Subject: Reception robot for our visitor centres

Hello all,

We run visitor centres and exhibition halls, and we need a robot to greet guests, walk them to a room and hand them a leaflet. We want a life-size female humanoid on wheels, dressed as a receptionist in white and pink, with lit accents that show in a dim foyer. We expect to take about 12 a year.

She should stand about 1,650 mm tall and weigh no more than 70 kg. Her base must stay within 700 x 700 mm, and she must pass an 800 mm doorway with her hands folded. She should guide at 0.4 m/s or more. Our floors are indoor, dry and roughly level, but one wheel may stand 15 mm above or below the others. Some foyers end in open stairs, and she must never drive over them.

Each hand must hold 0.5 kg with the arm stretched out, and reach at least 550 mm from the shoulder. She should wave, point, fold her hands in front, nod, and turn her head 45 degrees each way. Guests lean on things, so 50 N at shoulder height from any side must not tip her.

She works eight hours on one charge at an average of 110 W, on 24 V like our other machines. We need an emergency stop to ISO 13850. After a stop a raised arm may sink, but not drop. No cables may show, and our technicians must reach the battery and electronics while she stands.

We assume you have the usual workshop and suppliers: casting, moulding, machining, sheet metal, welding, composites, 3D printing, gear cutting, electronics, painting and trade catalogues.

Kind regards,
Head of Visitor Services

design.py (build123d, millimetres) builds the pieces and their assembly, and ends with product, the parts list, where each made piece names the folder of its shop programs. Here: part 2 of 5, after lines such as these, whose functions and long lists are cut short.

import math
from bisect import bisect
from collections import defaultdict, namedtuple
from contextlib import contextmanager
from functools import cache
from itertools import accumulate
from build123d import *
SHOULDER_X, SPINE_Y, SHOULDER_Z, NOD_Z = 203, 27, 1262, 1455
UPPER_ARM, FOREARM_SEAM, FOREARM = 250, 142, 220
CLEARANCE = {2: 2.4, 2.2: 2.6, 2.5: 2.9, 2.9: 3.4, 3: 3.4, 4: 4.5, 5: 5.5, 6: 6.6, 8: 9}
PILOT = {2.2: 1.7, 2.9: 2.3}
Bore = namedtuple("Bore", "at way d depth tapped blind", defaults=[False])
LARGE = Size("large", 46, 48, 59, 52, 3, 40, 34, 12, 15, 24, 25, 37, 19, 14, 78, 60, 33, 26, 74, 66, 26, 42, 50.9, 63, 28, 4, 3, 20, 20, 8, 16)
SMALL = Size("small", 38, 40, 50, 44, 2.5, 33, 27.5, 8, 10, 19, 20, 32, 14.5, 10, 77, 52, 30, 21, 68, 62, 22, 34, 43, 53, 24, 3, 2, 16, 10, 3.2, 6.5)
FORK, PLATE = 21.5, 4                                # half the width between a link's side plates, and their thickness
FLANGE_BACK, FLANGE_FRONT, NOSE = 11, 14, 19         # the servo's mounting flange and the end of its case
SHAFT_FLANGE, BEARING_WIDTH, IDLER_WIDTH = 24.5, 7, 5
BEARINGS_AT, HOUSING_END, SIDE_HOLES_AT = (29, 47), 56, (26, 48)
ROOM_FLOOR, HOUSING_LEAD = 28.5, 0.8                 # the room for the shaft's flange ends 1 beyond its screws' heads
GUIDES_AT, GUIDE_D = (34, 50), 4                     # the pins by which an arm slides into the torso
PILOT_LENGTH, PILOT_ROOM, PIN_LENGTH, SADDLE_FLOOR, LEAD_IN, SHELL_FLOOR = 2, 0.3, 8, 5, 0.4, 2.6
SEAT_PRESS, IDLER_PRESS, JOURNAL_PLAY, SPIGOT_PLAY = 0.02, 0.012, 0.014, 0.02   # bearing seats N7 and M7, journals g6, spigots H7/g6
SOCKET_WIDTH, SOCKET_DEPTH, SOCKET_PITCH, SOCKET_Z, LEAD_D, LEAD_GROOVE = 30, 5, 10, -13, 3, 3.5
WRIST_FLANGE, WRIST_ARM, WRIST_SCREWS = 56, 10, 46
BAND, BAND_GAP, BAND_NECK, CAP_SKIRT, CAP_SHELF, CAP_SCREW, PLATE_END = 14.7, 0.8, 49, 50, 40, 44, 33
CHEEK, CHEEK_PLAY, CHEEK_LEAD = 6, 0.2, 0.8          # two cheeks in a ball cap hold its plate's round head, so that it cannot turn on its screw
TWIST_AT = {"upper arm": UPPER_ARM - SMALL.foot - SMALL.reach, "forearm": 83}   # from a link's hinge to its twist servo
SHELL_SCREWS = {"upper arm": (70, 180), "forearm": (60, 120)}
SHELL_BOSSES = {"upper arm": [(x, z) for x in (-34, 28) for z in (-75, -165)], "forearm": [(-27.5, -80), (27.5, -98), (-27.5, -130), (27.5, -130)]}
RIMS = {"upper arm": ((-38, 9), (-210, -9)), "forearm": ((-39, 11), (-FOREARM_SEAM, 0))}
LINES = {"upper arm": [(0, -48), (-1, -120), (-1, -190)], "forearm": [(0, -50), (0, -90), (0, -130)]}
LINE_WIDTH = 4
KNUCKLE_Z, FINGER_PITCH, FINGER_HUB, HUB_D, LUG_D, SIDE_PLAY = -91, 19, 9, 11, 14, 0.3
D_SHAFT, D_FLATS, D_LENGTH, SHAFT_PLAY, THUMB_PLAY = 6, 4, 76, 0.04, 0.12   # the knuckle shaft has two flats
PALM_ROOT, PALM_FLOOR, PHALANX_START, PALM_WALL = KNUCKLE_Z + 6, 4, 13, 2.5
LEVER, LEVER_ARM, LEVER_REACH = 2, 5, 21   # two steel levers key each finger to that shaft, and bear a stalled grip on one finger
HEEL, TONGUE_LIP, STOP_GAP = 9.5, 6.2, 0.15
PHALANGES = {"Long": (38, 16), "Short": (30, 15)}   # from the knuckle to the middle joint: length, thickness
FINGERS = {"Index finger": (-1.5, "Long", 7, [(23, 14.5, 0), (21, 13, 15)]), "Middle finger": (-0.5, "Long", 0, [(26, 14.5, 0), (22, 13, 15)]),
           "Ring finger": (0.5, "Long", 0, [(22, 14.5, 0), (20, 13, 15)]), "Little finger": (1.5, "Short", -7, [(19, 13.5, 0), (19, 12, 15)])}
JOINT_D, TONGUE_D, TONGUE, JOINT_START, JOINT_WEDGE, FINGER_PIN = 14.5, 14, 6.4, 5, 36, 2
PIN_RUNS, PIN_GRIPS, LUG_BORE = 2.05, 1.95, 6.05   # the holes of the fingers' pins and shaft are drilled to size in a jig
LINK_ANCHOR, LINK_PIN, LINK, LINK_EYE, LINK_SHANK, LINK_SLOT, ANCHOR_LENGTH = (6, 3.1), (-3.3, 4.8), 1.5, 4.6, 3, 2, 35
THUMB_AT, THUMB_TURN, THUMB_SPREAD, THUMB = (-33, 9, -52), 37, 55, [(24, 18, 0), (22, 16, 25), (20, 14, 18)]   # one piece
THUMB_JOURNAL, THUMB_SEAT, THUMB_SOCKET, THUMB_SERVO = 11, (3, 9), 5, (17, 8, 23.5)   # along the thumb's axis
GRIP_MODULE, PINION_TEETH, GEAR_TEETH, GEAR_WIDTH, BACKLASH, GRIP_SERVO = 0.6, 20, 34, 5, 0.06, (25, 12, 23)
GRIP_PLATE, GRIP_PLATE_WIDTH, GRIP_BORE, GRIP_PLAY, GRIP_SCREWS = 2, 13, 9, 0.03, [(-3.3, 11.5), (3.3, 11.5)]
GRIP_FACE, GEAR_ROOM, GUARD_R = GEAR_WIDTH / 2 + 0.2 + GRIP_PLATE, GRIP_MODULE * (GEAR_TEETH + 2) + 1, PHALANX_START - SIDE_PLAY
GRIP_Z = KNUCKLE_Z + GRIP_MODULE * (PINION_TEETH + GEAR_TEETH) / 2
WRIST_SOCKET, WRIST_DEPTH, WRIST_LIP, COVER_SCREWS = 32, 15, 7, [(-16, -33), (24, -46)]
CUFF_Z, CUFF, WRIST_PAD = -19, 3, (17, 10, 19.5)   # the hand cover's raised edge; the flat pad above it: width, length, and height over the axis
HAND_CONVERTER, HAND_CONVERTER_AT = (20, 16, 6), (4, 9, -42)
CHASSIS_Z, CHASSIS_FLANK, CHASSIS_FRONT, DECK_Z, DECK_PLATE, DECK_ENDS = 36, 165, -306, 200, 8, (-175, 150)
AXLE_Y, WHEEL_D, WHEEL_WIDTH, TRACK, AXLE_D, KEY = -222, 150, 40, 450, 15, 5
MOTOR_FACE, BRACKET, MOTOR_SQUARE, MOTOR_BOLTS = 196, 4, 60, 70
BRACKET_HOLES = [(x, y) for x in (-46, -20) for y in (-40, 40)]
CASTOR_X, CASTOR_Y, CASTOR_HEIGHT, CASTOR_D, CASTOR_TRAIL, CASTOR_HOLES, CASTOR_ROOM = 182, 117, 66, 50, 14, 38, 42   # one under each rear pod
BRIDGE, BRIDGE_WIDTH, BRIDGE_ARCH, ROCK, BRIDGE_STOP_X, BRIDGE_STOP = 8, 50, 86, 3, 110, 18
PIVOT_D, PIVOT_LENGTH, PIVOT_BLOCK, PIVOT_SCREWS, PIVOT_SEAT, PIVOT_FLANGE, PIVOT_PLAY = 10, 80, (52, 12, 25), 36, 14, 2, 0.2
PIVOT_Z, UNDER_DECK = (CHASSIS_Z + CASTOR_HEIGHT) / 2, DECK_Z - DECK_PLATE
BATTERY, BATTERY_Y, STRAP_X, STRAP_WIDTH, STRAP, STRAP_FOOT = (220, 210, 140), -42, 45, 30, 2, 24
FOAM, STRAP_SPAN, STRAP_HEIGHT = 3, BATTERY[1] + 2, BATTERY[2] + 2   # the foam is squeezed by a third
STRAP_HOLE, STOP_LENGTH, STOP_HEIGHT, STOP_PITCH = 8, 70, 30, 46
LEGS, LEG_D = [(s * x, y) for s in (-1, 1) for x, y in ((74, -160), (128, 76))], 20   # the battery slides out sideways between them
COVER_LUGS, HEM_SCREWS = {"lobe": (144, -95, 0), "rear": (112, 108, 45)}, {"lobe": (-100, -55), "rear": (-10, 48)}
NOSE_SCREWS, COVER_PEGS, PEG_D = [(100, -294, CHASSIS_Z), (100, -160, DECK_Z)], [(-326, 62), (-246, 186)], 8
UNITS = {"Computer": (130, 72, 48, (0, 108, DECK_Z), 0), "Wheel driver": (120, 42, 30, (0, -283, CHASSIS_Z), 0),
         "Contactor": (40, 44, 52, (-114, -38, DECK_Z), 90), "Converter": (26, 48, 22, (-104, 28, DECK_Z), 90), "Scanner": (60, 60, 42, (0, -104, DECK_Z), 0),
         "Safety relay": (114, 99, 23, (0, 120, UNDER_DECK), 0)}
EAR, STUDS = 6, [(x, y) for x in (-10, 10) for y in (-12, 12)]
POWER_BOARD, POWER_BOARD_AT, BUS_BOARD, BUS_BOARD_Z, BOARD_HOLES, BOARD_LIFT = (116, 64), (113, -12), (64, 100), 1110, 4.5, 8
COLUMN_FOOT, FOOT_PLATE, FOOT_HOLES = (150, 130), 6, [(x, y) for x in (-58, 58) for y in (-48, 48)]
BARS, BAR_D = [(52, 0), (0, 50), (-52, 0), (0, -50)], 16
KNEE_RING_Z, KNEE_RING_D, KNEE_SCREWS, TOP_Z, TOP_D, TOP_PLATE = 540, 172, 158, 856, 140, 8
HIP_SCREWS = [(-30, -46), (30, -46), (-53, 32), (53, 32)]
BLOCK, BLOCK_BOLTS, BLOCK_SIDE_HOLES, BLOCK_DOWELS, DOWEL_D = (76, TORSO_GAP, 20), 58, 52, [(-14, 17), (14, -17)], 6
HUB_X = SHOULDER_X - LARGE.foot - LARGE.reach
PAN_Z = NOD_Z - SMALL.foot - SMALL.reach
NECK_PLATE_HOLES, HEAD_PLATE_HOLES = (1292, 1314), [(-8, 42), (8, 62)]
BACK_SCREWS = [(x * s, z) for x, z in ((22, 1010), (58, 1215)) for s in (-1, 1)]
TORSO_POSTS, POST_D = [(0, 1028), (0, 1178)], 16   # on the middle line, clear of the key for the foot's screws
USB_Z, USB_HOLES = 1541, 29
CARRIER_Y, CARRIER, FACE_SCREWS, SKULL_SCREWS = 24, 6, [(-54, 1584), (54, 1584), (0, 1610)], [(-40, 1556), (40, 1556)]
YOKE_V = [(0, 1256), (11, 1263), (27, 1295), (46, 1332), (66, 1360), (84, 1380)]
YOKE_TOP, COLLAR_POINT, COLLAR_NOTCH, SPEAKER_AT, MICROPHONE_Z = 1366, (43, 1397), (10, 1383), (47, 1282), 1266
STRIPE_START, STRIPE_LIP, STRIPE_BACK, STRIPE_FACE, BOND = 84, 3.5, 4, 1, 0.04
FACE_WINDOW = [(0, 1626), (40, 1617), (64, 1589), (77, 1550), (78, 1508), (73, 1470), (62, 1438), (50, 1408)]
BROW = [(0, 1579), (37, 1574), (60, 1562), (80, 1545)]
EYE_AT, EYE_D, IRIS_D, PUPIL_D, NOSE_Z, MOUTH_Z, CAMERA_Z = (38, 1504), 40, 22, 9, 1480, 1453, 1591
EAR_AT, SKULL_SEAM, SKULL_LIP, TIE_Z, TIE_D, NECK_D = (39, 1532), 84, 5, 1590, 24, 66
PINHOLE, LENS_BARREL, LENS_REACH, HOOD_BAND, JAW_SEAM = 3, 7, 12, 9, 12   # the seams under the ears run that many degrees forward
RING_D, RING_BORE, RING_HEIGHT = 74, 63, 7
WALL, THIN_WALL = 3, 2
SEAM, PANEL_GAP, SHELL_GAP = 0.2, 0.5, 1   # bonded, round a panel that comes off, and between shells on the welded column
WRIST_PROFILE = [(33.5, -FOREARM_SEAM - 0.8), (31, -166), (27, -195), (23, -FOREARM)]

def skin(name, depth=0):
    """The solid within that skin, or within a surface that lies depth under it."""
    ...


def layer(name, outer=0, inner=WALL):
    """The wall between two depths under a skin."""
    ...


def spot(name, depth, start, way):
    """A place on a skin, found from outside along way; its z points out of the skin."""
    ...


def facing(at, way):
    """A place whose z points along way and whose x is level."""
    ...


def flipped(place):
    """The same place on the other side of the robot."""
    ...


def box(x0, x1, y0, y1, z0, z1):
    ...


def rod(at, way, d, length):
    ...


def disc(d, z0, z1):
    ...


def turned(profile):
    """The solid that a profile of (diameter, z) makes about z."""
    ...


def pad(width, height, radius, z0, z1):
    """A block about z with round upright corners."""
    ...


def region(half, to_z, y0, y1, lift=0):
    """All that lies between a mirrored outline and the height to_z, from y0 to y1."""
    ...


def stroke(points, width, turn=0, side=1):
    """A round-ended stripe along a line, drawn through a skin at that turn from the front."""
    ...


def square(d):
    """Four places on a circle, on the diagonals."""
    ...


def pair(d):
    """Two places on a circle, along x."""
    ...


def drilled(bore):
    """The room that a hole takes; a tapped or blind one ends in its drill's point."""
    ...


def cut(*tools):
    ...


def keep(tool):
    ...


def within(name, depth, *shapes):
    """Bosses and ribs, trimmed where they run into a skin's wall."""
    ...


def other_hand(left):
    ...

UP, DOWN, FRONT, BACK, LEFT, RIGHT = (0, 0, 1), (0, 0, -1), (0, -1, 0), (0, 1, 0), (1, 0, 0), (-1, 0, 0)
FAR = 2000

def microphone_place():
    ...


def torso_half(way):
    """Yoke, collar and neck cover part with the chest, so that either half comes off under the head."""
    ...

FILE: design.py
@cache
def make_collar(way):
    (point_x, point_z), (notch_x, notch_z) = COLLAR_POINT, COLLAR_NOTCH
    prism = lambda corners, y: Solid.extrude(Face(Wire.make_polygon([(x, -60, z) for x, z in corners])), (0, 60 + y, 0))
    parting = prism([(s * x, z) for s in (-1, 1) for x, z in ((notch_x - 2, point_z + 5), (notch_x - 2, notch_z), (25, YOKE_TOP))[::-s]], 12)   # between the lapels
    with BuildPart() as part:
        add(layer("chest", -0.6, 1.9))
        keep(region([(x + 4 * bool(x), z - 7) for x, z in YOKE_V], point_z, -200, SPINE_Y - 2) + box(-FAR, FAR, -FAR, FAR, YOKE_TOP - 6, point_z))
        add((skin("lapel") - parting - box(-FAR, FAR, -FAR, FAR, point_z, FAR) - skin("chest", 0.6)).solids())
        cut(prism([(-notch_x, notch_z), (notch_x, notch_z), (point_x + 9, point_z + 3), (-point_x - 9, point_z + 3)], SPINE_Y + 4))
        add(microphone_place() * (disc(9.4, -3, 1.5) - disc(6.2, -4, 0)))
        cut(microphone_place() * disc(2.5, -1, 6))
        keep(torso_half(way))
    return part.part


@cache
def make_neck_cover(way):
    r, foot, top = NECK_D / 2, 1372, NOD_Z - 22
    with BuildPart() as part:
        with BuildSketch(Plane.XZ.offset(-SPINE_Y)):
            with BuildLine():
                Polyline((r, 1410), (r, top), (r - 1.8, top), (r - 1.8, foot), (70, foot), (70, foot + 5), (r + 6, foot + 5), (r + 6, 1390))
                TangentArc((r + 6, 1390), (r, 1410), tangent=(0, 1))
            make_face()
        revolve(axis=Axis((0, SPINE_Y, 0), UP))
        keep(skin("chest", 2) + box(-FAR, FAR, -FAR, FAR, foot + 8, FAR))
        keep(torso_half(way))
    return part.part


# ================================================================ head, drawn level
def face_window(grow, y):
    return region([(x + grow * min(x / 60, 1), z + grow * (z > 1560)) for x, z in FACE_WINDOW], 1380, -150, y)


def neck_opening():
    return Pos(0, SPINE_Y + 5) * pad(NECK_D + 8, 118, 34, 1400, 1478)


def ear_place(side):
    return facing((side * 100, *EAR_AT), (side, 0, 0))


def eye_place(side=1):
    place = spot("face", 2.3, (EYE_AT[0], -300, EYE_AT[1]), BACK) * Pos(0, 0, -1.5)
    return place if side > 0 else flipped(place)


def lens_place():
    """The head camera's seat; the tip of its lens ends 1 behind the mouth of the pinhole, and sees 80 degrees."""
    return facing(spot("head", -0.4, (0, -300, CAMERA_Z), BACK).position + Vector(0, 1 + LENS_REACH, 0), FRONT)


def seam_plug(depth, y0, y1):
    """The head's section at the skull's seam, that deep under the skin, drawn straight from y0 to y1."""
    face = (skin("head", depth) & box(-FAR, FAR, SKULL_SEAM, FAR, 0, FAR)).faces().sort_by(Axis.Y)[0]
    return Solid.extrude(Pos(0, y0 - SKULL_SEAM, 0) * face, (0, y1 - y0, 0))


@cache
def make_hood():
    with BuildPart() as part:
        add(layer("head", 0, THIN_WALL))
        keep(box(-FAR, FAR, -FAR, SKULL_SEAM, 0, FAR))
        add((layer("head", 1, 5.5) & face_window(3.5, 2)).solids())
        add((layer("head", -0.8, 0.6) & face_window(HOOD_BAND, HOOD_BAND - 2)).solids())
        add(within("head", 1, box(-FAR, FAR, SKULL_SEAM - SKULL_LIP + 1, SKULL_SEAM, 0, FAR) - seam_plug(THIN_WALL + 0.4, 70, 90)))   # the land for the skull's lip
        cut(face_window(0, -2))
        cut(box(-0.4, 0.4, -80, 10, 1600, FAR) - skin("head", 0.6))
        cut(*(Pos(0, *EAR_AT) * Rot(-JAW_SEAM, 0, 0) * box(-120, 120, -0.5, 0.5, -130, -30) - skin("head", 0.7)).solids())
        add([ear_place(s) * (disc(RING_D + 5, -RING_HEIGHT - 7, -2) - disc(RING_D, -20, 0)) for s in (-1, 1)])
        cut(neck_opening(), box(-NECK_D / 2 - 4, NECK_D / 2 + 4, SPINE_Y, FAR, 1400, 1478), *(ear_place(s) * disc(RING_D + SEAM, -20, 5) for s in (-1, 1)))
    return part.part


@cache
def make_skull():
    """A lip in the hood and two ribbed tubes, which sit over the carrier's bosses, take a pull on the ponytail"""
    seat, (half, level), back = CARRIER_Y + CARRIER + 10, SKULL_SCREWS[1], SKULL_SEAM + 4
    lip = seam_plug(THIN_WALL + 0.6, SKULL_SEAM - SKULL_LIP, SKULL_SEAM + 6) - seam_plug(2 * THIN_WALL + 1.4, 70, 100)
    rib = Face(Wire.make_polygon([(-1, y, level + z) for y, z in ((seat + 6, 0), (back - 8, 0), (back, -55), (200, -55), (200, 50), (back, 50))]))
    with BuildPart() as part:
        add(layer("head", 0, THIN_WALL))
        keep(box(-FAR, FAR, SKULL_SEAM + SEAM, FAR, 0, FAR))
        add(within("head", 1, lip))
        add(within("head", 1, *(rod((x, seat - 5, z), BACK, 14, 130) for x, z in SKULL_SCREWS), rod((0, 120, TIE_Z), BACK, TIE_D + 6, 40),
                   *(Pos(x, 0, 0) * Solid.extrude(rib, (2, 0, 0)) for x, _ in SKULL_SCREWS), box(-half, half, seat + 6, 200, level - 1, level + 1)))
        cut(neck_opening(), rod((0, 100, TIE_Z), BACK, TIE_D + SEAM, 60),
            *(tool for x, z in SKULL_SCREWS for tool in (rod((x, seat, z), FRONT, 9.3, 6), rod((x, seat, z), BACK, CLEARANCE[2.9], 4), rod((x, seat + 3, z), BACK, 6.8, 130))))
    return part.part


@cache
def make_face_mask():
    with BuildPart() as part:
        add(layer("face", 2.3, 4.3))
        keep(face_window(-0.12, -2.1))
        add(within("face", 3.3, lens_place() * box(-9, 9, -9, 9, 0, 16), *(rod((x, CARRIER_Y, z), FRONT, 9, 120) for x, z in FACE_SCREWS)))
        add([eye_place(s) * disc(EYE_D + 4, -6, -2.5) for s in (-1, 1)])
        cut(neck_opening(), stroke([(-10, MOUTH_Z + 4), (0, MOUTH_Z), (10, MOUTH_Z + 4)], 1.3) & box(-FAR, FAR, -FAR, -40, 0, FAR), lens_place() * disc(LENS_BARREL + SEAM, -1, 20),
            *(eye_place(s) * disc(EYE_D + SEAM, -12, 12) for s in (-1, 1)), *(rod((x, CARRIER_Y, z), FRONT, PILOT[2.9], 11) for x, z in FACE_SCREWS))
    return part.part


@cache
def make_brow_band():
    with BuildPart() as part:
        add(region(BROW, FAR, -150, -5))
        keep(face_window(-0.4, -3))
        keep(layer("head", -0.4, 2.1))
        cut(lens_place() * disc(PINHOLE, 0, 20))
    return part.part


@cache
def make_eye_window():
    with BuildPart() as part:
        with BuildSketch(Plane.XZ):
            with BuildLine():
                Polyline((EYE_D / 2, -0.6), (EYE_D / 2, -2), (0, -2), (0, 2))
                TangentArc((0, 2), (EYE_D / 2, -0.6), tangent=(1, 0))
            make_face()
        revolve(axis=Axis.Z)
        cut(disc(IRIS_D + SEAM, -0.5, 3))
    return part.part


@cache
def make_iris():
    with BuildPart() as part:
        add(disc(IRIS_D, -0.5, 1.5))   # tinted and lit from behind: the gaze is fixed
        cut(disc(PUPIL_D + SEAM, -1, 2))
    return part.part


@cache
def make_pupil():
    with BuildPart() as part:
        add(disc(PUPIL_D, -0.5, 1.8))
    return part.part


@cache
def make_ponytail():
    with BuildPart() as part:
        add(skin("ponytail"))
        add([rod((0, 121, TIE_Z), BACK, TIE_D, 45), Pos(0, 145, TIE_Z) * Rot(90, 0, 0) * Solid.make_torus(TIE_D / 2 + 1, 4)])
        cut(skin("ponytail", THIN_WALL), rod((0, 120, TIE_Z), BACK, TIE_D - 5, 50))
    return part.part


@cache
def make_head_carrier():
    y0, y1, foot = CARRIER_Y, CARRIER_Y + CARRIER, NOD_Z + 34
    with BuildPart() as part:
        add(box(-FORK, FORK, SPINE_Y - 15, SPINE_Y + 15, foot, foot + 36))
        with BuildSketch(Plane.XZ.offset(-y1)) as web:
            Polygon((-18, foot + 30), (18, foot + 30), (18, foot + 44), (48, 1549), (66, 1584), (62, 1593), (7, 1617), (-7, 1617), (-62, 1593), (-66, 1584),
                    (-48, 1549), (-18, foot + 44), align=None)
            with Locations((0, 1574)):
                SlotOverall(56, 34, mode=Mode.SUBTRACT)
        extrude(web.sketch, amount=CARRIER)
        with BuildSketch(Plane.YZ.offset(6), Plane.YZ.offset(-10)):
            Polygon((y1, foot + 36), (SPINE_Y + 15, foot + 36), (y1, foot + 66), align=None)
        extrude(amount=4)
        add([rod((x, y0, z), BACK, 9, CARRIER + 10) for x, z in SKULL_SCREWS])
        cut(*(rod((x, y0, USB_Z), BACK, PILOT[2.2], CARRIER) for x, _ in pair(USB_HOLES)))
        cut(*(rod((x, y0, z), BACK, CLEARANCE[2.9], CARRIER) for x, z in FACE_SCREWS), *(rod((x, y1 + 10, z), FRONT, PILOT[2.9], 12) for x, z in SKULL_SCREWS),
            *(rod((s * FORK, SPINE_Y + u, NOD_Z + v), (-s, 0, 0), PILOT[2.9], 11) for s in (-1, 1) for u, v in HEAD_PLATE_HOLES), rod((0, 0, foot + 18), BACK, 16, 60))
    return part.part


# ================================================================ arm covers: the hinge at the origin, the link along -z, its line toward -y
def past(rim, shift, way):
    z, slope = rim
    return Pos(0, 0, z + shift) * Rot(0, -slope, 0) * box(-100, 100, -100, 100, 0, way * 100)


@cache
def link_shell(name):
    size, (top, foot) = LARGE if name == "upper arm" else SMALL, RIMS[name]
    with BuildPart() as room:
        add(skin(name, THIN_WALL))
        cut(past(top, -THIN_WALL, 1), past(foot, THIN_WALL, -1))
    with BuildPart() as part:
        add(skin(name))
        cut(past(top, 0, 1), past(foot, 0, -1))
        cut(room.part)
        cut(Solid.make_sphere(size.ball / 2 + 1), disc(size.skirt + 0.8, -CAP_SKIRT - 3, 0))
        if name == "upper arm":
            cut(disc(42, -UPPER_ARM, -190), Pos(0, 0, -UPPER_ARM) * Solid.make_sphere(SMALL.ball / 2 + 1.5))
        else:
            cut(disc(40, -FOREARM, -130))
    return part.part


@cache
def make_link_half(name, way, side):
    """way -1: the half that shows its line; way 1: the half that is screwed to the link's plate."""
    if side < 0:
        return other_hand(make_link_half(name, way, 1))
    plate = FORK + PLATE
    with BuildPart() as part:
        add(link_shell(name))
        keep(box(-100, 100, 0, way * 100, -FAR, 0))
        add(within(name, 1, *(rod((x, 0, z), (0, way, 0), 7.5, 60) for x, z in SHELL_BOSSES[name]),
                   *(rod((0, plate, -z), BACK, 10, 30) for z in SHELL_SCREWS[name] if way > 0)))
        if way < 0:
            cut(stroke(LINES[name], LINE_WIDTH + SEAM), *(rod((x, 0, z), FRONT, PILOT[2.2], 8.5) for x, z in SHELL_BOSSES[name]))
        else:
            cut(*(tool for x, z in SHELL_BOSSES[name] for tool in (rod((x, 0, z), BACK, CLEARANCE[2.2], 3), rod((x, 2.5, z), BACK, 5, 60))),
                *(tool for z in SHELL_SCREWS[name] for tool in (rod((0, plate, -z), BACK, CLEARANCE[3], 3), rod((0, plate + SHELL_FLOOR, -z), BACK, 6.6, 30))))
    return part.part


@cache
def make_line_inlay(name, side):
    if side < 0:
        return other_hand(make_line_inlay(name, 1))
    with BuildPart() as part:
        add(stroke(LINES[name], LINE_WIDTH + 2 * STRIPE_LIP))
        keep(layer(name, THIN_WALL + BOND, THIN_WALL + 2.2))
        add((stroke(LINES[name], LINE_WIDTH) & layer(name, 0.2, THIN_WALL + 1)).solids())
    return part.part


@cache
def make_ball_cap(size):
    """About the hinge's axis z, with the link toward -y."""
    seat, r, rim = FORK + PLATE, size.ball / 2, BAND + BAND_GAP
    with BuildPart() as part:
        for less, floor, mode in ((0, rim, Mode.ADD), (1.8, rim + 1.4, Mode.SUBTRACT)):
            ball = (Rot(90, 0, 0) * Solid.make_sphere(r - less)).fuse(rod((0, 0, 0), FRONT, size.skirt - 2 * less, CAP_SKIRT + less))
            add(ball.intersect(box(-50, 50, -60, 50, floor, 50)).solids(), mode=mode)
        add((rod((0, -CAP_SHELF, 0), FRONT, size.skirt, CAP_SKIRT - CAP_SHELF) - rod((0, -CAP_SHELF - 2, 0), FRONT, size.skirt - 3.6, 20)) & box(-50, 50, -60, 0,
            SEAM, rim + 0.7))
        cut(disc(size.bolts + 2 * size.screw + 1, 0, rim + 1.6), box(-size.strap / 2 - 0.5, size.strap / 2 + 0.5, -60, 0, 0, rim + 1.6))
        add([rod((0, -CAP_SCREW, seat), UP, 9, size.skirt / 2 - seat - 0.8), box(-2.5, 2.5, -CAP_SCREW, -size.head / 2, seat, size.skirt / 2 - 0.8)])   # a boss and a rib, on the plate
        head = size.head + 2 * CHEEK_PLAY
        room = turned([(0, FORK), (head + 2 * CHEEK_LEAD, FORK), (head, FORK + CHEEK_LEAD), (head, r), (0, r)])
        add(((box(-r, r, -CHEEK / 2, CHEEK / 2, FORK, r) & Solid.make_sphere(r - 1)) - room).solids())
        cut(rod((0, -CAP_SCREW, seat), UP, CLEARANCE[3], 9), rod((0, -CAP_SCREW, seat + 2), UP, 6.4, 9))
    return part.part


@cache
def make_joint_band(size):
    """About the hinge's axis z, with the saddle's foot toward +y."""
    gap = size.foot_width / 2 + 3.5
    with BuildPart() as part:
        Sphere(size.ball / 2, rotation=(0, 0, 90))
        add(Rot(-90, 0, 0) * pad(2 * gap + 4, 2 * BAND - 0.4, 7, 15, BAND_NECK))
        keep(box(-50, 50, -50, 50, -BAND, BAND))
        cut(disc(size.saddle + 0.6, -FLANGE_BACK, 20), disc(size.saddle - 3, -20, 0), box(-gap, gap, 0, size.foot + 0.5, -FLANGE_BACK - 0.2, 20),
            rod((0, 0, 0), BACK, size.shaft + 1, 60), box(-size.shaft / 2 - 0.5, size.shaft / 2 + 0.5, 0, 60, 0, 20))
        add([rod((x * 1.06, y * 1.06, -FLANGE_BACK), DOWN, 9, 2) - disc(size.body + 0.6, -20, 0) for x, y in square(size.bolts)[2:]])
        cut(*(tool for x, y in square(size.bolts)[2:] for tool in (rod((x, y, -10), DOWN, CLEARANCE[size.screw], 9),
            rod((x, y, -FLANGE_BACK - 2), DOWN, 2.2 * size.screw, 9))))
    return part.part


WRIST_WEB = -TWIST_AT["forearm"] - SMALL.reach   # the end of the forearm's twist shaft
WRIST_HOLES = [(x, y) for u, v in pair(WRIST_SCREWS) for x, y in ((u, v), (v, u))]


@cache
def make_wrist_flange():
    """It takes the shaft's pilot, pins and screws in metal, and hands the load on to the cone near its wall"""
    with BuildPart() as part:
        with BuildSketch() as outline:
            Circle(SMALL.shaft / 2 + 2)
            Rectangle(WRIST_FLANGE, WRIST_ARM)
            Rectangle(WRIST_ARM, WRIST_FLANGE)
            fillet(outline.vertices(), 2)
            pierce([(0, 0, SMALL.pilot), *((x, y, CLEARANCE[SMALL.screw]) for x, y in square(SMALL.shaft_bolts)), *((x, y, SMALL.pin) for x, y in pair(SMALL.shaft_bolts)),
                    *((x, y, CLEARANCE[2.9]) for x, y in WRIST_HOLES)])
        extrude(amount=PLATE)
        chamfer([e for e in part.edges().filter_by(GeomType.CIRCLE).group_by(Axis.Z)[-1] if e.is_closed and abs(2 * e.radius - SMALL.pilot) < 0.1], LEAD_IN)
    return part.part


@cache
def make_wrist_cone():
    seat, socket, (mouth, _) = WRIST_WEB - PLATE, WRIST_SOCKET / 2 + 0.1, WRIST_PROFILE[-1]
    outside = [*WRIST_PROFILE, (mouth - 0.8, -FOREARM - WRIST_LIP)]
    under = lambda depth: Solid.revolve(Face(Wire([Edge.make_spline([Vector(r - depth, 0, z) for r, z in outside]), *Wire.make_polygon(
        [(outside[-1][0] - depth, 0, outside[-1][1]), (0, 0, outside[-1][1]), (0, 0, outside[0][1]), (outside[0][0] - depth, 0, outside[0][1])], close=False).edges()])), 360, Axis.Z)
    with BuildPart() as part:
        with BuildSketch(Plane.XZ):
            with BuildLine():
                Spline(*outside)
                Polyline(outside[-1], (mouth - 2.3, -FOREARM - WRIST_LIP), (mouth - 2.3, -FOREARM), (socket + 0.5, -FOREARM), (socket, 0.5 - FOREARM), (socket, WRIST_DEPTH - FOREARM),
                         *((r - THIN_WALL, z) for r, z in WRIST_PROFILE[-2::-1]), outside[0])
            make_face()
        revolve(axis=Axis.Z)
        add([solid for a in range(0, 360, 90) for solid in (Rot(0, 0, a) * (box(WRIST_SCREWS / 2 - 4, 40, -7, 7, seat - 3, seat + 3) + box(WRIST_SCREWS / 2 - 4, 40, -4, 4, seat - 12, seat))
                                                            & under(1)).solids()])
        cut(*(Rot(0, 0, a) * pad(WRIST_FLANGE + SEAM, WRIST_ARM + SEAM, 1, seat, WRIST_WEB) for a in (0, 90)), *(rod((x, y, seat), DOWN, PILOT[2.9], 10.5) for x, y in WRIST_HOLES),
            *(Rot(0, 0, a) * tool for a in (-35, 35) for tool in (rod((0, 10, 8 - FOREARM), BACK, CLEARANCE[2.9], 20), rod((0, WRIST_SOCKET / 2 + 3, 8 - FOREARM), BACK, 6.4, 20))))
        cut(Pos(0, mouth - 3, -FOREARM) * Rot(9, 0, 0) * box(-40, 40, -60, 20, -20, -0.2) & box(-40, 40, -40, 40, -FAR, -FOREARM))   # the rim is longer over the back of the hand
        cut(box(-0.3, 0.3, -40, 40, -FAR, 0) - under(0.5))   # its two long seams
    return part.part


# ================================================================ hands
def flats(grow, x0, x1):
    """The section of the knuckle shaft and of the thumb servo's output, along x."""
    return rod((x0, 0, 0), LEFT, D_SHAFT + grow, x1 - x0) & box(x0, x1, -(D_FLATS + grow) / 2, (D_FLATS + grow) / 2, -5, 5)


def roller(d, width, y=0, z=0):
    """A cylinder along x, about x = 0."""
    return rod((-width / 2, y, z), LEFT, d, width)


def slab(corners, width):
    """An outline of (y, z), that wide about x = 0."""
    return Solid.extrude(Face(Wire.make_polygon([(-width / 2, y, z) for y, z in corners])), (width, 0, 0))


def thumb_place(side=1):
    """Its x is the thumb's axis, into the palm."""
    return Pos(side * THUMB_AT[0], *THUMB_AT[1:]) * Rot(0, 0, 90 - side * (90 + THUMB_TURN))


# The servos' screws as (x, z) from their outputs
GRIP_LUGS, THUMB_LUGS = [(x, GRIP_SERVO[2] - 2.5) for x in (9, 24)], [(THUMB_SEAT[1] + 9, z) for z in (7.5, 0.5 - THUMB_SERVO[2])]


def grip_servo_body(grow=0):
    length, width, height = GRIP_SERVO
    return box(GRIP_FACE - grow, GRIP_FACE + length + grow, -width / 2 - 25 * grow, width / 2 + grow, -width / 2 - grow, height - width / 2 + grow)


def thumb_servo_body(grow=0):
    (length, width, height), face = THUMB_SERVO, THUMB_SEAT[1] + SIDE_PLAY
    return box(face - grow, face + length + 25 * grow, -width / 2 - grow, width / 2 + grow, width / 2 - height - grow, width / 2 + grow)


def palm_holes(side):
    """The knuckle shaft's bore, and an anchor rod's from each side."""
    y, z = LINK_ANCHOR
    return [Bore((side * D_LENGTH / 2, 0, KNUCKLE_Z), (-side, 0, 0), LUG_BORE, D_LENGTH, False),
            *(Bore((s * D_LENGTH / 2, y, KNUCKLE_Z + z), (-s, 0, 0), PIN_RUNS, D_LENGTH / 2 - GEAR_WIDTH / 2, False) for s in (-1, 1))]


@cache
def make_palm(side):
    if side < 0:
        return other_hand(make_palm(1))
    thumb, (start, end), floor, gap = thumb_place(), THUMB_SEAT, PALM_ROOT + PALM_FLOOR, FINGER_HUB / 2 + SIDE_PLAY
    knuckle, gears, r = Pos(0, 0, KNUCKLE_Z), GEAR_WIDTH / 2 + SIDE_PLAY, LUG_D / 2
    spans = [(0, FINGER_PITCH / 2 - gap), (FINGER_PITCH / 2 + gap, 1.5 * FINGER_PITCH - gap), (1.5 * FINGER_PITCH + gap, D_LENGTH / 2)]
    root, tip = PALM_ROOT + 1 - KNUCKLE_Z, r + 1 - PHALANX_START
    lug = lambda width: [roller(LUG_D, width, 0, tip), slab([(-r, tip), (r, tip), (r + 2, 0), (r + 2, root), (1.5 - r, root), (-r, 0)], width)]
    gear_room = [knuckle * rod((-gears, 0, 0), LEFT, GEAR_ROOM, gears + GRIP_FACE + 0.2), Pos(0, 0, GRIP_Z) * roller(GRIP_MODULE * (PINION_TEETH + 2) + 1, 2 * gears),
                 box(-gears, GRIP_FACE + 0.2, -20, GRIP_PLATE_WIDTH / 2 + 0.3, KNUCKLE_Z, GRIP_Z + GRIP_SERVO[2] - 6),
                 knuckle * box(-gears, GRIP_FACE + 0.2, -20, 0, -20, 0), knuckle * box(gears - 1, GRIP_FACE + 0.2, 0, LINK_ANCHOR[0] + 3.2, 0, 10)]   # the drive goes in from the back
    hollow = lambda wall: thumb * Pos(start + SIDE_PLAY + wall, 0, 0) * Rot(0, -90, 0) * turned([(0, 0), (21 + wall, 0), (62 + 3 * wall, 24), (0, 24)])   # the thumb swings in it
    with BuildPart() as part:
        add(skin("hand"))
        keep(box(-60, 60, -60, 60, PALM_ROOT, 0))
        add([Rot(0, 0, 90) * turned([(0, -2), (WRIST_SOCKET, -2), (WRIST_SOCKET, WRIST_DEPTH - 1), (WRIST_SOCKET - 2, WRIST_DEPTH), (0, WRIST_DEPTH)]),
             *(Pos(s * (a + b) / 2, 0, KNUCKLE_Z) * shape for s in (-1, 1) for a, b in spans for shape in lug(b - a))])
        add(Pos(0, 0, CUFF_Z + 0.5 + WRIST_PAD[1] / 2) * Rot(90, 0, 0) * pad(*WRIST_PAD[:2], 1.5, 12, WRIST_PAD[2]))
        add(knuckle * (roller(2 * GUARD_R, 2 * spans[0][1]) & box(-20, 20, 0, 20, -20, root)))   # with the cover's half, it shuts the gear in
        cut(skin("hand", PALM_WALL) & (box(-60, 60, -60, 60, floor + 10, -12) + box(-60, 60, -60, 6.2, floor, -12)), box(-60, 60, -60, -6.5, floor, -26),
            turned([(0, -13), (26, -13), (26, -3), (12, 4), (12, 20), (0, 20)]))
        add(thumb * rod((start + SIDE_PLAY, 0, 0), LEFT, 20, end - start - 0.1))
        add(within("hand", 1, hollow(2), *(rod((x, 2, GRIP_Z + z), BACK, 6.5, 20) for x, z in GRIP_LUGS), *(thumb * rod((x, 1, z), BACK, 6.5, 25) for x, z in THUMB_LUGS),
                   *(rod((x, -4, z), BACK, 8, 30) for x, z in COVER_SCREWS), Pos(HAND_CONVERTER_AT) * box(-8, 8, 0, 20, -6, 6)))
        cut(*gear_room)
        cut(Pos(0, 0, GRIP_Z) * grip_servo_body(0.2), thumb * thumb_servo_body(0.2), *map(drilled, palm_holes(1)),
            thumb * rod((0, 0, 0), LEFT, THUMB_JOURNAL + SIDE_PLAY, end + 1), hollow(0),
            *(rod((x, 2, GRIP_Z + z), BACK, PILOT[2.2], 7) for x, z in GRIP_LUGS), *(thumb * rod((x, 1, z), BACK, PILOT[2.2], 6) for x, z in THUMB_LUGS),
            *(Rot(0, 0, a) * rod((0, WRIST_SOCKET / 2, 8), FRONT, PILOT[2.9], 9) for a in (-35, 35)),
            *(tool for x, z in COVER_SCREWS for tool in (rod((x, -30, z), BACK, CLEARANCE[2.2], 60), rod((x, -4, z), FRONT, 6.6, 30), rod((x, -1, z), BACK, 5, 30))))
    return part.part


@cache
def make_hand_cover(side):
    if side < 0:
        return other_hand(make_hand_cover(1))
    ear = Rot(0, 90, 0) * pad(10, 17, 3, -1, 1)   # it keeps the knuckle shaft and the anchor rods in
    guard = roller(2 * GUARD_R, 20) + box(-1, 1, -40, 0, -8, 3) - roller(GEAR_ROOM, 20)
    guard &= box(-GEAR_WIDTH / 2, GRIP_FACE - SIDE_PLAY, -40, -SIDE_PLAY, -20, PALM_ROOT - 0.5 - KNUCKLE_Z)
    with BuildPart() as part:
        add(layer("hand cover", -2.1, -0.5))
        add((layer("hand cover", -3, -1.2) & box(-60, 60, -60, 0, CUFF_Z - CUFF, CUFF_Z + 1)).solids())
        keep(box(-60, 60, -60, -4, -120, CUFF_Z))
        add(within("hand cover", -1.4, *(rod((x, -4, z), FRONT, 6, 30) for x, z in COVER_SCREWS)))
        add([Pos(s * (D_LENGTH / 2 + SIDE_PLAY + 1), 0.5, KNUCKLE_Z) * ear for s in (-1, 1)])
        cut(thumb_place() * Rot(0, 90, 0) * Solid.make_sphere(15), *(rod((x, -4, z), FRONT, PILOT[2.2], 7) for x, z in COVER_SCREWS),
            *(rod((k * FINGER_PITCH, 0, -118), FRONT, 30, 40) for k, *_ in FINGERS.values()))
        add(within("hand cover", -1.4, Pos(0, 0, KNUCKLE_Z) * guard))
    return part.part


def joint_wedge(way):
    """The room on the palm's side of a middle joint, toward the knuckle (1) or the tip (-1)."""
    return slab([(0, 0), (20 * math.tan(math.radians(JOINT_WEDGE)), 20 * way), (20, 0)], 30)


@cache
def lever_outline():
    """About the knuckle, as (y, z): the hub, the heel on its back, and the arm."""
    half, top = LEVER_ARM / 2, PALM_ROOT - STOP_GAP - KNUCKLE_Z
    with BuildSketch() as outline:
        Polygon((0, HUB_D / 2), (3 - HEEL, top), (-HEEL, top), (-HEEL, top - 3), (-half, -8), (-half, -LEVER_REACH), (half, -LEVER_REACH), (half, 0), align=None)
        Circle(HUB_D / 2)
        fillet([v for v in outline.vertices() if v.Y < 0 or v.X < 1 - HEEL], 1)
    return outline.sketch


@cache
def make_finger_lever():
    with BuildPart() as part:
        extrude(lever_outline(), LEVER, dir=UP)
        cut(Rot(0, 0, 90) * Rot(0, -90, 0) * flats(0, -1, LEVER + 1))
    return part.part


def pin_hole(d, length, y=0, z=0):
    return Bore((length / 2, y, z), RIGHT, d, length, False)


def phalanx_holes(kind):
    return [pin_hole(PIN_GRIPS, JOINT_D + 0.1, 0, -PHALANGES[kind][0])]


def finger_holes():
    return [pin_hole(PIN_RUNS, TONGUE), pin_hole(PIN_GRIPS, TONGUE, *LINK_PIN)]

@cache
def make_phalanx(kind):
    """Along -z from the knuckle; it bends toward +y, and its link lies in a slot on that side. Its levers are bonded to the web and into the two pockets."""
    (length, d), gap, web, room = PHALANGES[kind], TONGUE + 2 * SIDE_PLAY, FINGER_HUB / 2 - LEVER, TONGUE_D / 2 + SIDE_PLAY
    joint, back, half, floor = Pos(0, 0, -length), LINK_PIN[0] - LINK_EYE / 2 - 0.2, LEVER_ARM / 2 + 0.1, -LEVER_REACH - 0.3
    pocket = slab([(-HEEL - 0.3, 3), (-half, -8.2), (-half, floor), (half, floor), (half, 3)], LEVER + 0.1)
    with BuildPart() as part:
        add(turned([(0, -PHALANX_START), (d - 2, -PHALANX_START), (d, -PHALANX_START - 1), (JOINT_D + 0.4, 1 - length), (0, 1 - length)]))
        cut(joint * joint_wedge(1))
        add(joint * Rot(0, 90, 0) * Solid.make_sphere(JOINT_D / 2))
        extrude(Plane.YZ * lever_outline(), web, both=True)
        add(slab([(-HEEL, 1), (-6, -PHALANX_START - 1), (0, -PHALANX_START - 1), (0, 1)], FINGER_HUB))   # it covers the levers' backs
        cut(*(Pos(s * (web + (LEVER + 0.1) / 2), 0, 0) * pocket for s in (-1, 1)), roller(D_SHAFT + 0.2, FINGER_HUB))
        cut(joint * roller(2 * room, gap), joint * box(-gap / 2, gap / 2, -10, 10, -10, JOINT_START), joint * box(-gap / 2, gap / 2, -10, 0, 0, room), *map(drilled, phalanx_holes(kind)),
            slab([(1.5, 7), (1.5, -4), (back, room + 1 - length), (back, -length), (12, -length), (12, 7)], LINK_SLOT))
    return part.part


def phalanges(place, segments, start):
    """Round phalanges along -z, bent toward +y, with a seam and the two ends of a pin at each joint."""
    for k, (length, d, bend) in enumerate(segments):
        place, r, last = place * Rot(bend, 0, 0), d / 2, k == len(segments) - 1
        top, tip = -1.5 if k else -start, r - 1
        end = [Edge.make_tangent_arc((tip, 0, tip - length), (-1, 0, -length + tip), (0, 0, -length))] if last else [
            Edge.make_line((tip, 0, 3 - length), (tip - 1.5, 0, 1.5 - length)), Edge.make_line((tip - 1.5, 0, 1.5 - length), (0, 0, 1.5 - length))]
        edge = 1.5 if k else 0.4
        side = Wire.make_polygon([(0, 0, end[-1].position_at(1).Z), (0, 0, top), (r - edge, 0, top), (r, 0, top - edge), end[0] @ 0], close=False)
        add(place * Solid.revolve(Face(Wire([*side.edges(), *end])), 360, Axis.Z))
        place = place * Pos(0, 0, -length)
        if not last:
            add(place * Rot(0, 90, 0) * Solid.make_sphere(tip - 0.3))
            cut(*(place * rod((s * (tip - 1.1), 0, 0), (s, 0, 0), FINGER_PIN, 1) for s in (-1, 1)))


@cache
def make_finger(name, side=1):
    """The outer phalanges, along -z from the middle joint."""
    _, _, splay, segments = FINGERS[name]
    lip = TONGUE_D / 2 + SIDE_PLAY - STOP_GAP
    with BuildPart() as part:
        phalanges(Rot(0, side * splay, 0), segments, JOINT_START)
        cut(joint_wedge(-1), Rot(0, 90, 0) * Solid.make_sphere(JOINT_D / 2 + SIDE_PLAY))
        add([roller(TONGUE_D, TONGUE), box(-TONGUE / 2, TONGUE / 2, -4.5, 4, -9, 0),
             Pos(0, -(TONGUE_LIP + 1) / 2, lip / 2) * Rot(0, 90, 0) * pad(lip, TONGUE_LIP - 1, 1.2, -TONGUE / 2, TONGUE / 2)])
        cut(slab([(-10, 1.9), (0, 1.9), (10, -1.2), (10, 10), (-10, 10)], LINK_SLOT), *map(drilled, finger_holes()))
    return part.part


def link_length(kind):
    return math.hypot(LINK_ANCHOR[0] - LINK_PIN[0], LINK_ANCHOR[1] + PHALANGES[kind][0] - LINK_PIN[1])


def curl(kind, grip):
    """The angle that the link gives the middle joint at that angle of the knuckle."""
    anchor, crank = (Pos(0, 0, PHALANGES[kind][0]) * Rot(-grip, 0, 0) * Pos(0, *LINK_ANCHOR)).position, math.hypot(*LINK_PIN)
    spread = math.acos((anchor.length ** 2 + crank ** 2 - link_length(kind) ** 2) / (2 * anchor.length * crank))
    return math.degrees(math.atan2(anchor.Z, anchor.Y) + spread - math.atan2(LINK_PIN[1], LINK_PIN[0]))


@cache
def make_finger_link(kind):
    length = link_length(kind)
    with BuildPart() as part:
        with BuildSketch() as outline:
            Rectangle(length, LINK_SHANK, align=(Align.MIN, Align.CENTER))
            with Locations((0, 0), (length, 0)):
                Circle(LINK_EYE / 2)
            fillet([v for v in outline.vertices() if abs(abs(v.Y) - LINK_SHANK / 2) < 0.01], 1)
            pierce([(x, 0, PIN_RUNS) for x in (0, length)])
        extrude(amount=LINK)
    return part.part


@cache
def make_servo_plate():
    """About the knuckle, as (y, z). It stands in for a lug of the palm, so an anchor rod ends in it."""
    axle, half = GRIP_Z - KNUCKLE_Z, GRIP_PLATE_WIDTH / 2
    top, ear = axle + GRIP_SCREWS[0][1] + 3.5, LINK_ANCHOR[0] + 3
    with BuildPart() as part:
        with BuildSketch() as outline:
            Polygon((-half, top), (-half, -half), (half - 1, -half), (ear, 0), (ear, 5), (half, 10), (half, top), align=None)
            fillet(outline.vertices(), 2.5)
            pierce([(0, 0, GRIP_BORE), (0, axle, GRIP_BORE), (*LINK_ANCHOR, PIN_RUNS), *((y, axle + z, CLEARANCE[2]) for y, z in GRIP_SCREWS)])
        extrude(amount=GRIP_PLATE)
    return part.part


@cache
def make_thumb():
    """It turns about x, on a journal in the palm, and swings round to meet the index finger."""
    start, end = THUMB_SEAT
    with BuildPart() as part:
        phalanges(Rot(0, THUMB_SPREAD, 0) * Rot(0, 0, -90), THUMB, 0)
        add(Rot(0, 90, 0) * Solid.make_sphere(THUMB[0][1] / 2 + 0.3))
        cut(box(start, 20, -20, 20, -20, 20))
        add(Rot(0, 90, 0) * turned([(0, 0), (THUMB_JOURNAL, 0), (THUMB_JOURNAL, end - LEAD_IN), (THUMB_JOURNAL - 2 * LEAD_IN, end), (0, end)]))
        cut(flats(THUMB_PLAY, THUMB_SOCKET, end + 1), rod((0, 0, 0), LEFT, CLEARANCE[2.5], end), rod((THUMB_SOCKET - 3, 0, 0), RIGHT, 5.2, 40))
    return part.part


# ================================================================ joints
def twist_housing_holes(size):
    return [Bore((x, y, FLANGE_FRONT), UP, size.screw, 6, True) for x, y in square(size.bolts)] + [
        Bore((x * size.side_holes / 2, s * size.block / 2, z), (0, -s, 0), size.side_screw, 7.2 if size is LARGE else 6.8, True) for s in (-1, 1) for x in (-1, 1)
        for z in SIDE_HOLES_AT] + [Bore((0, s * size.block / 2, z), (0, -s, 0), GUIDE_D, PIN_LENGTH / 2, False, True) for s in (-1, 1) for z in GUIDES_AT if size is LARGE]


def twist_housing_bores(size):
    """Diameter and floor of each step, from the servo's side."""
    return [(size.body + 0.1, NOSE + 0.5), (size.horn + 1, ROOM_FLOOR), (size.seat - SEAT_PRESS, BEARINGS_AT[1] + BEARING_WIDTH), (size.seat - 3, HOUSING_END)]


@cache
def make_twist_housing(size):
    with BuildPart() as part:
        with BuildSketch(Plane.XY.offset(FLANGE_FRONT)):
            Rectangle(size.block, size.block)
            Circle(size.block_corner / 2, mode=Mode.INTERSECT)
        extrude(amount=HOUSING_END - FLANGE_FRONT)
        chamfer(part.edges().group_by(Axis.Z)[0], HOUSING_LEAD)
        cut(*(disc(d, FLANGE_FRONT, floor) for d, floor in twist_housing_bores(size)))
        mouths = [e for e in part.edges().filter_by(GeomType.CIRCLE) if e.is_closed for d,
                  z in ((size.body + 0.1, FLANGE_FRONT), (size.seat - SEAT_PRESS, ROOM_FLOOR))
                  if abs(e.radius - d / 2) + abs(e.arc_center.Z - z) < 0.01]
        chamfer(mouths, LEAD_IN)
        cut(*map(drilled, twist_housing_holes(size)))
    return part.part


def shaft_profile(size):
    """Diameter and z, from the pilot at its tip back to the flange. The bearings slide on, and the shoulder stops short of them: the servo holds the shaft endwise."""
    c, end, under, journal, shoulder = LEAD_IN, size.reach, size.shaft - 0.5, size.shaft - JOURNAL_PLAY, BEARINGS_AT[0] - 0.3
    return [(size.pilot - 0.04 - 2 * c, end + PILOT_LENGTH), (size.pilot - 0.04, end + PILOT_LENGTH - c), (size.pilot - 0.04, end), (under - 2 * c, end), (under, end - c),
            (under, HOUSING_END), (journal, HOUSING_END - 1), (journal, shoulder), (size.shaft + 2.4, shoulder), (size.shaft + 2.4, SHAFT_FLANGE),
            (size.horn, SHAFT_FLANGE), (size.horn, FORK)]


def spigot_profile(size):
    """The spigot that centres the shaft in the servo's output, from its tip to the flange."""
    d, tip = size.spigot - SPIGOT_PLAY, FORK - PILOT_LENGTH
    return [(d - 2 * LEAD_IN, tip), (d, tip + LEAD_IN), (d, FORK)]


def shaft_holes(size):
    return [Bore((x, y, SHAFT_FLANGE), DOWN, CLEARANCE[size.screw], SHAFT_FLANGE - FORK, False) for x, y in square(size.horn_bolts)] + [
        Bore((x, y, size.reach), DOWN, size.screw, 6, True) for x, y in square(size.shaft_bolts)] + [
        Bore((x, y, size.reach), DOWN, size.pin, PIN_LENGTH / 2, False, True) for x, y in pair(size.shaft_bolts)]


@cache
def make_twist_shaft(size):
    with BuildPart() as part:
        with BuildSketch(Plane.XZ):
            Polygon(*[(d / 2, z) for d, z in [*shaft_profile(size), *spigot_profile(size)[::-1], (size.bore, FORK - PILOT_LENGTH), (size.bore, size.reach + PILOT_LENGTH)]][::-1], align=None)
        revolve(axis=Axis.Z)
        cut(*map(drilled, shaft_holes(size)))
    return part.part


def spacer_sizes(size):
    return size.seat - 0.2, size.seat - 4, BEARINGS_AT[1] - BEARINGS_AT[0] - BEARING_WIDTH


@cache
def make_bearing_spacer(size):
    outside, bore, length = spacer_sizes(size)
    with BuildPart() as part:
        with BuildSketch():
            Circle(outside / 2)
            Circle(bore / 2, mode=Mode.SUBTRACT)
        extrude(amount=length)
    return part.part


def saddle_holes(size):
    """The servo's screws, the band's screws, and from the foot: pilot, cable way, drive pins, screws and their counterbores."""
    foot, floor = size.foot, size.foot - SADDLE_FLOOR
    return {"front": [Bore((x, y, FLANGE_BACK), DOWN, size.screw, 6, True) for x, y in square(size.bolts)],
            "back": [Bore((x, y, -FLANGE_BACK), UP, size.screw, 7, True) for x, y in square(size.bolts)[2:]],
            "foot": [Bore((0, foot, 0), FRONT, size.pilot, PILOT_LENGTH + PILOT_ROOM, False), Bore((0, foot, 0), FRONT, size.bore, 14, False),
                     *(Bore((x, foot, z), FRONT, size.pin, PIN_LENGTH / 2, False, True) for x, z in pair(size.shaft_bolts)),
                     *(Bore((x, foot, z), FRONT, CLEARANCE[size.screw], SADDLE_FLOOR, False) for x, z in square(size.shaft_bolts))],
            "inside": [Bore((x, floor, z), FRONT, 2 * size.screw, 9, False) for x, z in square(size.shaft_bolts)]}


@cache
def saddle_outline(size):
    with BuildSketch() as outline:
        Circle(size.saddle / 2)
        Rectangle(size.foot_width, size.foot, align=(Align.CENTER, Align.MIN))
        fillet([v for v in outline.vertices() if 1 < v.Y < size.foot - 0.1], 4.5)
        Circle(size.body / 2 + 0.05, mode=Mode.SUBTRACT)
        Rectangle(size.foot_width + 1, size.saddle, align=(Align.CENTER, Align.MAX), mode=Mode.SUBTRACT)
    return outline.sketch


def lead_groove(size):
    """From the foot's bore out to the saddle's back, beside the servo: the y of its two centres, and its depth."""
    return size.body / 2 - LEAD_GROOVE, size.foot - SADDLE_FLOOR - 1, FLANGE_BACK - 2


@cache
def make_saddle(size):
    inner, outer, depth = lead_groove(size)
    with BuildPart() as part:
        extrude(saddle_outline(size), FLANGE_BACK, both=True)
        with BuildSketch(Plane.XY.offset(-FLANGE_BACK)):
            with Locations((0, (inner + outer) / 2)):
                SlotCenterToCenter(outer - inner, LEAD_GROOVE, rotation=90)
        extrude(amount=depth, mode=Mode.SUBTRACT)
        cut(*(drilled(hole) for holes in saddle_holes(size).values() for hole in holes))
    return part.part


def hinge_end(size, horn):
    """A side plate's holes at the hinge, as (x, y, diameter)."""
    return [(0, 0, size.bore), *((x, y, CLEARANCE[size.screw]) for x, y in square(size.horn_bolts))] if horn else [(0, 0, size.idler_seat - IDLER_PRESS)]


def pierce(holes):
    for x, y, d in holes:
        with Locations((x, y)):
            Circle(d / 2, mode=Mode.SUBTRACT)


def seat_mouth(part, size):
    """The edge of an idler bearing's seat where the bearing goes in."""
    return [e for e in part.edges().filter_by(GeomType.CIRCLE).group_by(Axis.Z)[-1] if e.is_closed and abs(2 * e.radius - size.idler_seat) < 0.1]


@cache
def make_link_plate(name, horn):
    size, at = LARGE if name == "upper arm" else SMALL, TWIST_AT[name]
    half, wide, end = size.strap / 2, PLATE_END / 2, -at - HOUSING_END + 2
    with BuildPart() as part:
        with BuildSketch() as outline:
            Circle(size.head / 2)
            Polygon(*[(-half, 0), (-half, -at), (-wide, -at - 18), (-wide, end), (wide, end), (wide, -at - 18), (half, -at), (half, 0)], align=None)
            fillet([v for v in outline.vertices() if v.Y < -1 and (v.Y > -30 or v.Y < end + 1)], 2)
            pierce([*hinge_end(size, horn), (0, -CAP_SCREW, 3), *((0, -z, 3) for z in SHELL_SCREWS[name] if horn),
                    *((s * SMALL.side_holes / 2, -at - z, CLEARANCE[3]) for s in (-1, 1) for z in SIDE_HOLES_AT)])
            if name == "upper arm":
                with Locations((0, -112)):
                    SlotOverall(56, 11, rotation=90, mode=Mode.SUBTRACT)
        extrude(amount=PLATE)
        if not horn:
            chamfer(seat_mouth(part, size), LEAD_IN)
    return part.part


@cache
def make_head_plate(horn):
    with BuildPart() as part:
        with BuildSketch():
            with Locations((0, -27)):
                SlotCenterToCenter(54, SMALL.head, rotation=90)
            pierce([*hinge_end(SMALL, horn), *((-u, -v, CLEARANCE[2.9]) for u, v in HEAD_PLATE_HOLES)])
        extrude(amount=PLATE)
        if not horn:
            chamfer(seat_mouth(part, SMALL), LEAD_IN)
    return part.part


# ================================================================ torso and column
HUB_SCREWS = [(s * (HUB_X + x), SHOULDER_Z + k * LARGE.side_holes / 2) for s in (-1, 1) for x in SIDE_HOLES_AT for k in (-1, 1)]
BLOCK_SCREWS = [(s * BLOCK_SIDE_HOLES / 2, TOP_Z + BLOCK[2] / 2) for s in (-1, 1)]
PAN_SCREWS = [(s * SMALL.side_holes / 2, PAN_Z + z) for s in (-1, 1) for z in SIDE_HOLES_AT]


def board_holes(board):
    return [(x * (board[0] / 2 - BOARD_HOLES), y * (board[1] / 2 - BOARD_HOLES)) for x in (-1, 1) for y in (-1, 1)]


@cache
def make_torso_plate():
    spine, tip = BLOCK[0] / 2, HUB_X + HOUSING_END - 1
    half = [(spine, TOP_Z + 0.5), (spine, 1165), (88, SHOULDER_Z - 21), (tip, SHOULDER_Z - 21), (tip, SHOULDER_Z + 21), (40, SHOULDER_Z + 21), (17, SHOULDER_Z + 40),
            (17, SHOULDER_Z + 62)]
    slot = GUIDE_D + 0.2
    with BuildPart() as part:
        with BuildSketch() as outline:
            Polygon(*half, *[(-x, z) for x, z in half[::-1]], align=None)
            fillet(outline.vertices(), 3)
            for s in (-1, 1):   # a shoulder's guide pins run in to the end of this slot, and its screw holes are then in line
                SlotCenterPoint((s * tip, SHOULDER_Z), (s * (HUB_X + GUIDES_AT[0]), SHOULDER_Z), slot, mode=Mode.SUBTRACT)
            chamfer([v for v in outline.vertices() if abs(abs(v.X) - tip) + abs(abs(v.Y - SHOULDER_Z) - slot / 2) < 0.01], 1)
            with Locations((0, 945), (0, BUS_BOARD_Z)):
                SlotOverall(90, 32, rotation=90, mode=Mode.SUBTRACT)
            with Locations((0, 1228)):
                SlotOverall(76, 56, mode=Mode.SUBTRACT)
            pierce([*((x, z, CLEARANCE[4]) for x, z in HUB_SCREWS), *((0, z, CLEARANCE[4]) for z in NECK_PLATE_HOLES), *((x, z, CLEARANCE[6]) for x, z in BLOCK_SCREWS),
                    *((x, z, CLEARANCE[5]) for x, z in TORSO_POSTS), *((x, z, 3) for x, z in BACK_SCREWS), *((x, BUS_BOARD_Z + z, 3) for x, z in board_holes(BUS_BOARD))])
        extrude(amount=PLATE)
    return part.part


@cache
def make_neck_plate():
    foot, top = NECK_PLATE_HOLES[0] - 9, PAN_Z + HOUSING_END - 2
    with BuildPart() as part:
        with BuildSketch():
            with Locations((0, (foot + top) / 2)):
                RectangleRounded(PLATE_END, top - foot, 2)
            pierce([*((0, z, 4) for z in NECK_PLATE_HOLES), *((x, z, CLEARANCE[3]) for x, z in PAN_SCREWS)])
        extrude(amount=PLATE)
    return part.part


def block_holes():
    return [Bore((s * BLOCK_BOLTS / 2, 0, BLOCK[2]), DOWN, CLEARANCE[8], BLOCK[2], False) for s in (-1, 1)] + [
        Bore((x, y, BLOCK[2]), DOWN, DOWEL_D + 0.1, BLOCK[2], False) for x, y in BLOCK_DOWELS] + [
        Bore((x, s * BLOCK[1] / 2, BLOCK[2] / 2), (0, -s, 0), 6, 14, True) for s in (-1, 1) for x, _ in BLOCK_SCREWS]


LOOM_HOLE = 24


@cache
def make_torso_foot():
    with BuildPart() as part:
        with BuildSketch():
            RectangleRounded(*BLOCK[:2], 3)
            Circle(LOOM_HOLE / 2, mode=Mode.SUBTRACT)
        extrude(amount=BLOCK[2])
        cut(*map(drilled, block_holes()))
    return part.part


BAR_LENGTH = TOP_Z - TOP_PLATE - DECK_Z - FOOT_PLATE


@cache
def make_column_bar():
    with BuildPart() as part:
        Cylinder(BAR_D / 2, BAR_LENGTH, align=(Align.CENTER, Align.CENTER, Align.MIN))
    return part.part


@cache
def make_column_foot():
    with BuildPart() as part:
        with BuildSketch():
            RectangleRounded(*COLUMN_FOOT, 10)
            pierce([(0, 0, 56), *((x, y, CLEARANCE[8]) for x, y in FOOT_HOLES)])
        extrude(amount=FOOT_PLATE)
    return part.part


@cache
def make_knee_ring():
    with BuildPart() as part:
        with BuildSketch():
            Circle(KNEE_RING_D / 2)
            pierce([(0, 0, 64), *((x, y, BAR_D + 0.4) for x, y in BARS), *((x, y, 4) for x, y in square(KNEE_SCREWS))])
        extrude(amount=FOOT_PLATE)
    return part.part


@cache
def make_column_top():
    with BuildPart() as part:
        with BuildSketch():
            Circle(TOP_D / 2)
            pierce([(0, SPINE_Y, LOOM_HOLE), *((s * BLOCK_BOLTS / 2, SPINE_Y, 8) for s in (-1, 1)), *((x, y, 5) for x, y in HIP_SCREWS),
                    *((x, SPINE_Y + y, DOWEL_D) for x, y in BLOCK_DOWELS)])
        extrude(amount=TOP_PLATE)
    return part.part


# ================================================================ chassis
AXLE_Z, LEG_LENGTH = WHEEL_D / 2, DECK_Z - DECK_PLATE - CHASSIS_Z
STRAP_SCREWS = [(x * STRAP_X, BATTERY_Y + y * (STRAP_SPAN / 2 + STRAP + STRAP_FOOT - STRAP_HOLE)) for x in (-1, 1) for y in (-1, 1)] + [
    (x * (BATTERY[0] / 2 + STRAP + STRAP_FOOT - STRAP_HOLE), BATTERY_Y + y * STOP_PITCH / 2) for x in (-1, 1) for y in (-1, 1)]
CASTOR_SCREWS = [(x * CASTOR_HOLES / 2, y * CASTOR_HOLES / 2) for x in (-1, 1) for y in (-1, 1)]
# From the middle of the pin to the pivot blocks: the outer two stand on the chassis, the inner two hang under the bridge, and their bushes' flanges face each other.
OUTER_BLOCK = (PIVOT_LENGTH - PIVOT_BLOCK[1]) / 2
INNER_BLOCK = OUTER_BLOCK - PIVOT_BLOCK[1] - 2 * PIVOT_FLANGE - PIVOT_PLAY


def pivot_screws(block):
    return [(x, CASTOR_Y + s * block) for s in (-1, 1) for x, _ in pair(PIVOT_SCREWS)]


def unit_place(name):
    at, turn = UNITS[name][3:]
    return Pos(at) * Rot(180 * (at[2] == UNDER_DECK), 0, turn)


def unit_screws(name):
    return [(unit_place(name) * Pos(s * (UNITS[name][0] / 2 + EAR), 0, 0)).position for s in (-1, 1)]


def unit_holes(z):
    """The tapped holes of the units that stand at that height."""
    return [(p.X, p.Y, 4) for name in UNITS if UNITS[name][3][2] == z for p in unit_screws(name)]


# The boards' keyed plugs, all upright. No two of the power board's are alike.
POWER_PLUGS = {"battery": (-48, -2), "contactor": (-11, 19), "wheels": (8, 26), "column": (9, 13), "switch": (-14, -1), "charger": (-13, -23),
               "converter": (-2, -3), "computer": (12, -3), "buttons": (36, 20), "relay": (36, 8), "coil": (40, -14), "brakes": (6, -23)}
BUS_PLUGS = {"power": (-13, -36), "data": (10, -18), "lights": (16, -38), "left arm": (19, 32), "right arm": (-19, 32), "neck": (4, 43), "head": (0, 23),
             "microphone": (-12, 43), "left speaker": (24, 12), "right speaker": (-24, 12), "left light": (25, -6), "right light": (-25, -6), "waist light": (4, -43)}
POWER_PEGS, BUS_PEGS, PEG_DROP = ((POWER_PLUGS["contactor"], 16), (POWER_PLUGS["column"], 12.3)), ((BUS_PLUGS["power"], 12.3),), 3.2   # the pegs of the Molex Mega-Fit headers


def power_board_place():
    return Pos(*POWER_BOARD_AT, DECK_Z + BOARD_LIFT) * Rot(0, 0, 90)


def chassis_edge_holes():
    return [Bore((s * CHASSIS_FLANK, y, DECK_PLATE / 2), (-s, 0, 0), 4, 7.5, True) for s in (-1, 1) for ys in HEM_SCREWS.values() for y in ys]


@cache
def make_chassis():
    half = [(MOTOR_FACE, CHASSIS_FRONT), (MOTOR_FACE, -155), (CHASSIS_FLANK, -115), (CHASSIS_FLANK, 62), (130, 98), (130, 135), (40, 165)]
    with BuildPart() as part:
        with BuildSketch() as outline:
            Polygon(*half, *[(-x, y) for x, y in half[::-1]], align=None)
            fillet(outline.vertices(), 8)
            pierce([*((s * (MOTOR_FACE + x), AXLE_Y + y, 6) for s in (-1, 1) for x, y in BRACKET_HOLES), *((s * BRIDGE_STOP_X, CASTOR_Y, 6) for s in (-1, 1)),
                    *((x, y, CLEARANCE[6]) for x, y in pivot_screws(OUTER_BLOCK)), *((x, y, 5) for x, y in STRAP_SCREWS),
                    *((x, y, CLEARANCE[8]) for x, y in LEGS), *unit_holes(CHASSIS_Z),
                    *((s * NOSE_SCREWS[0][0], NOSE_SCREWS[0][1], 5) for s in (-1, 1))])
        extrude(amount=DECK_PLATE)
        cut(*map(drilled, chassis_edge_holes()))
    return part.part


@cache
def make_deck():
    with BuildPart() as part:
        with BuildSketch():
            with Locations((0, sum(DECK_ENDS) / 2)):
                RectangleRounded(300, DECK_ENDS[1] - DECK_ENDS[0], 60)
            pierce([(0, 0, 50), *((x, y, 8) for x, y in FOOT_HOLES), *((x, y, CLEARANCE[8]) for x, y in LEGS),
                    *((s * NOSE_SCREWS[1][0], NOSE_SCREWS[1][1], 5) for s in (-1, 1)),
                    *unit_holes(DECK_Z), *unit_holes(UNDER_DECK), *((*tuple((power_board_place() * Pos(x, y)).position)[:2], 3) for x, y in board_holes(POWER_BOARD))])
        extrude(amount=DECK_PLATE)
    return part.part
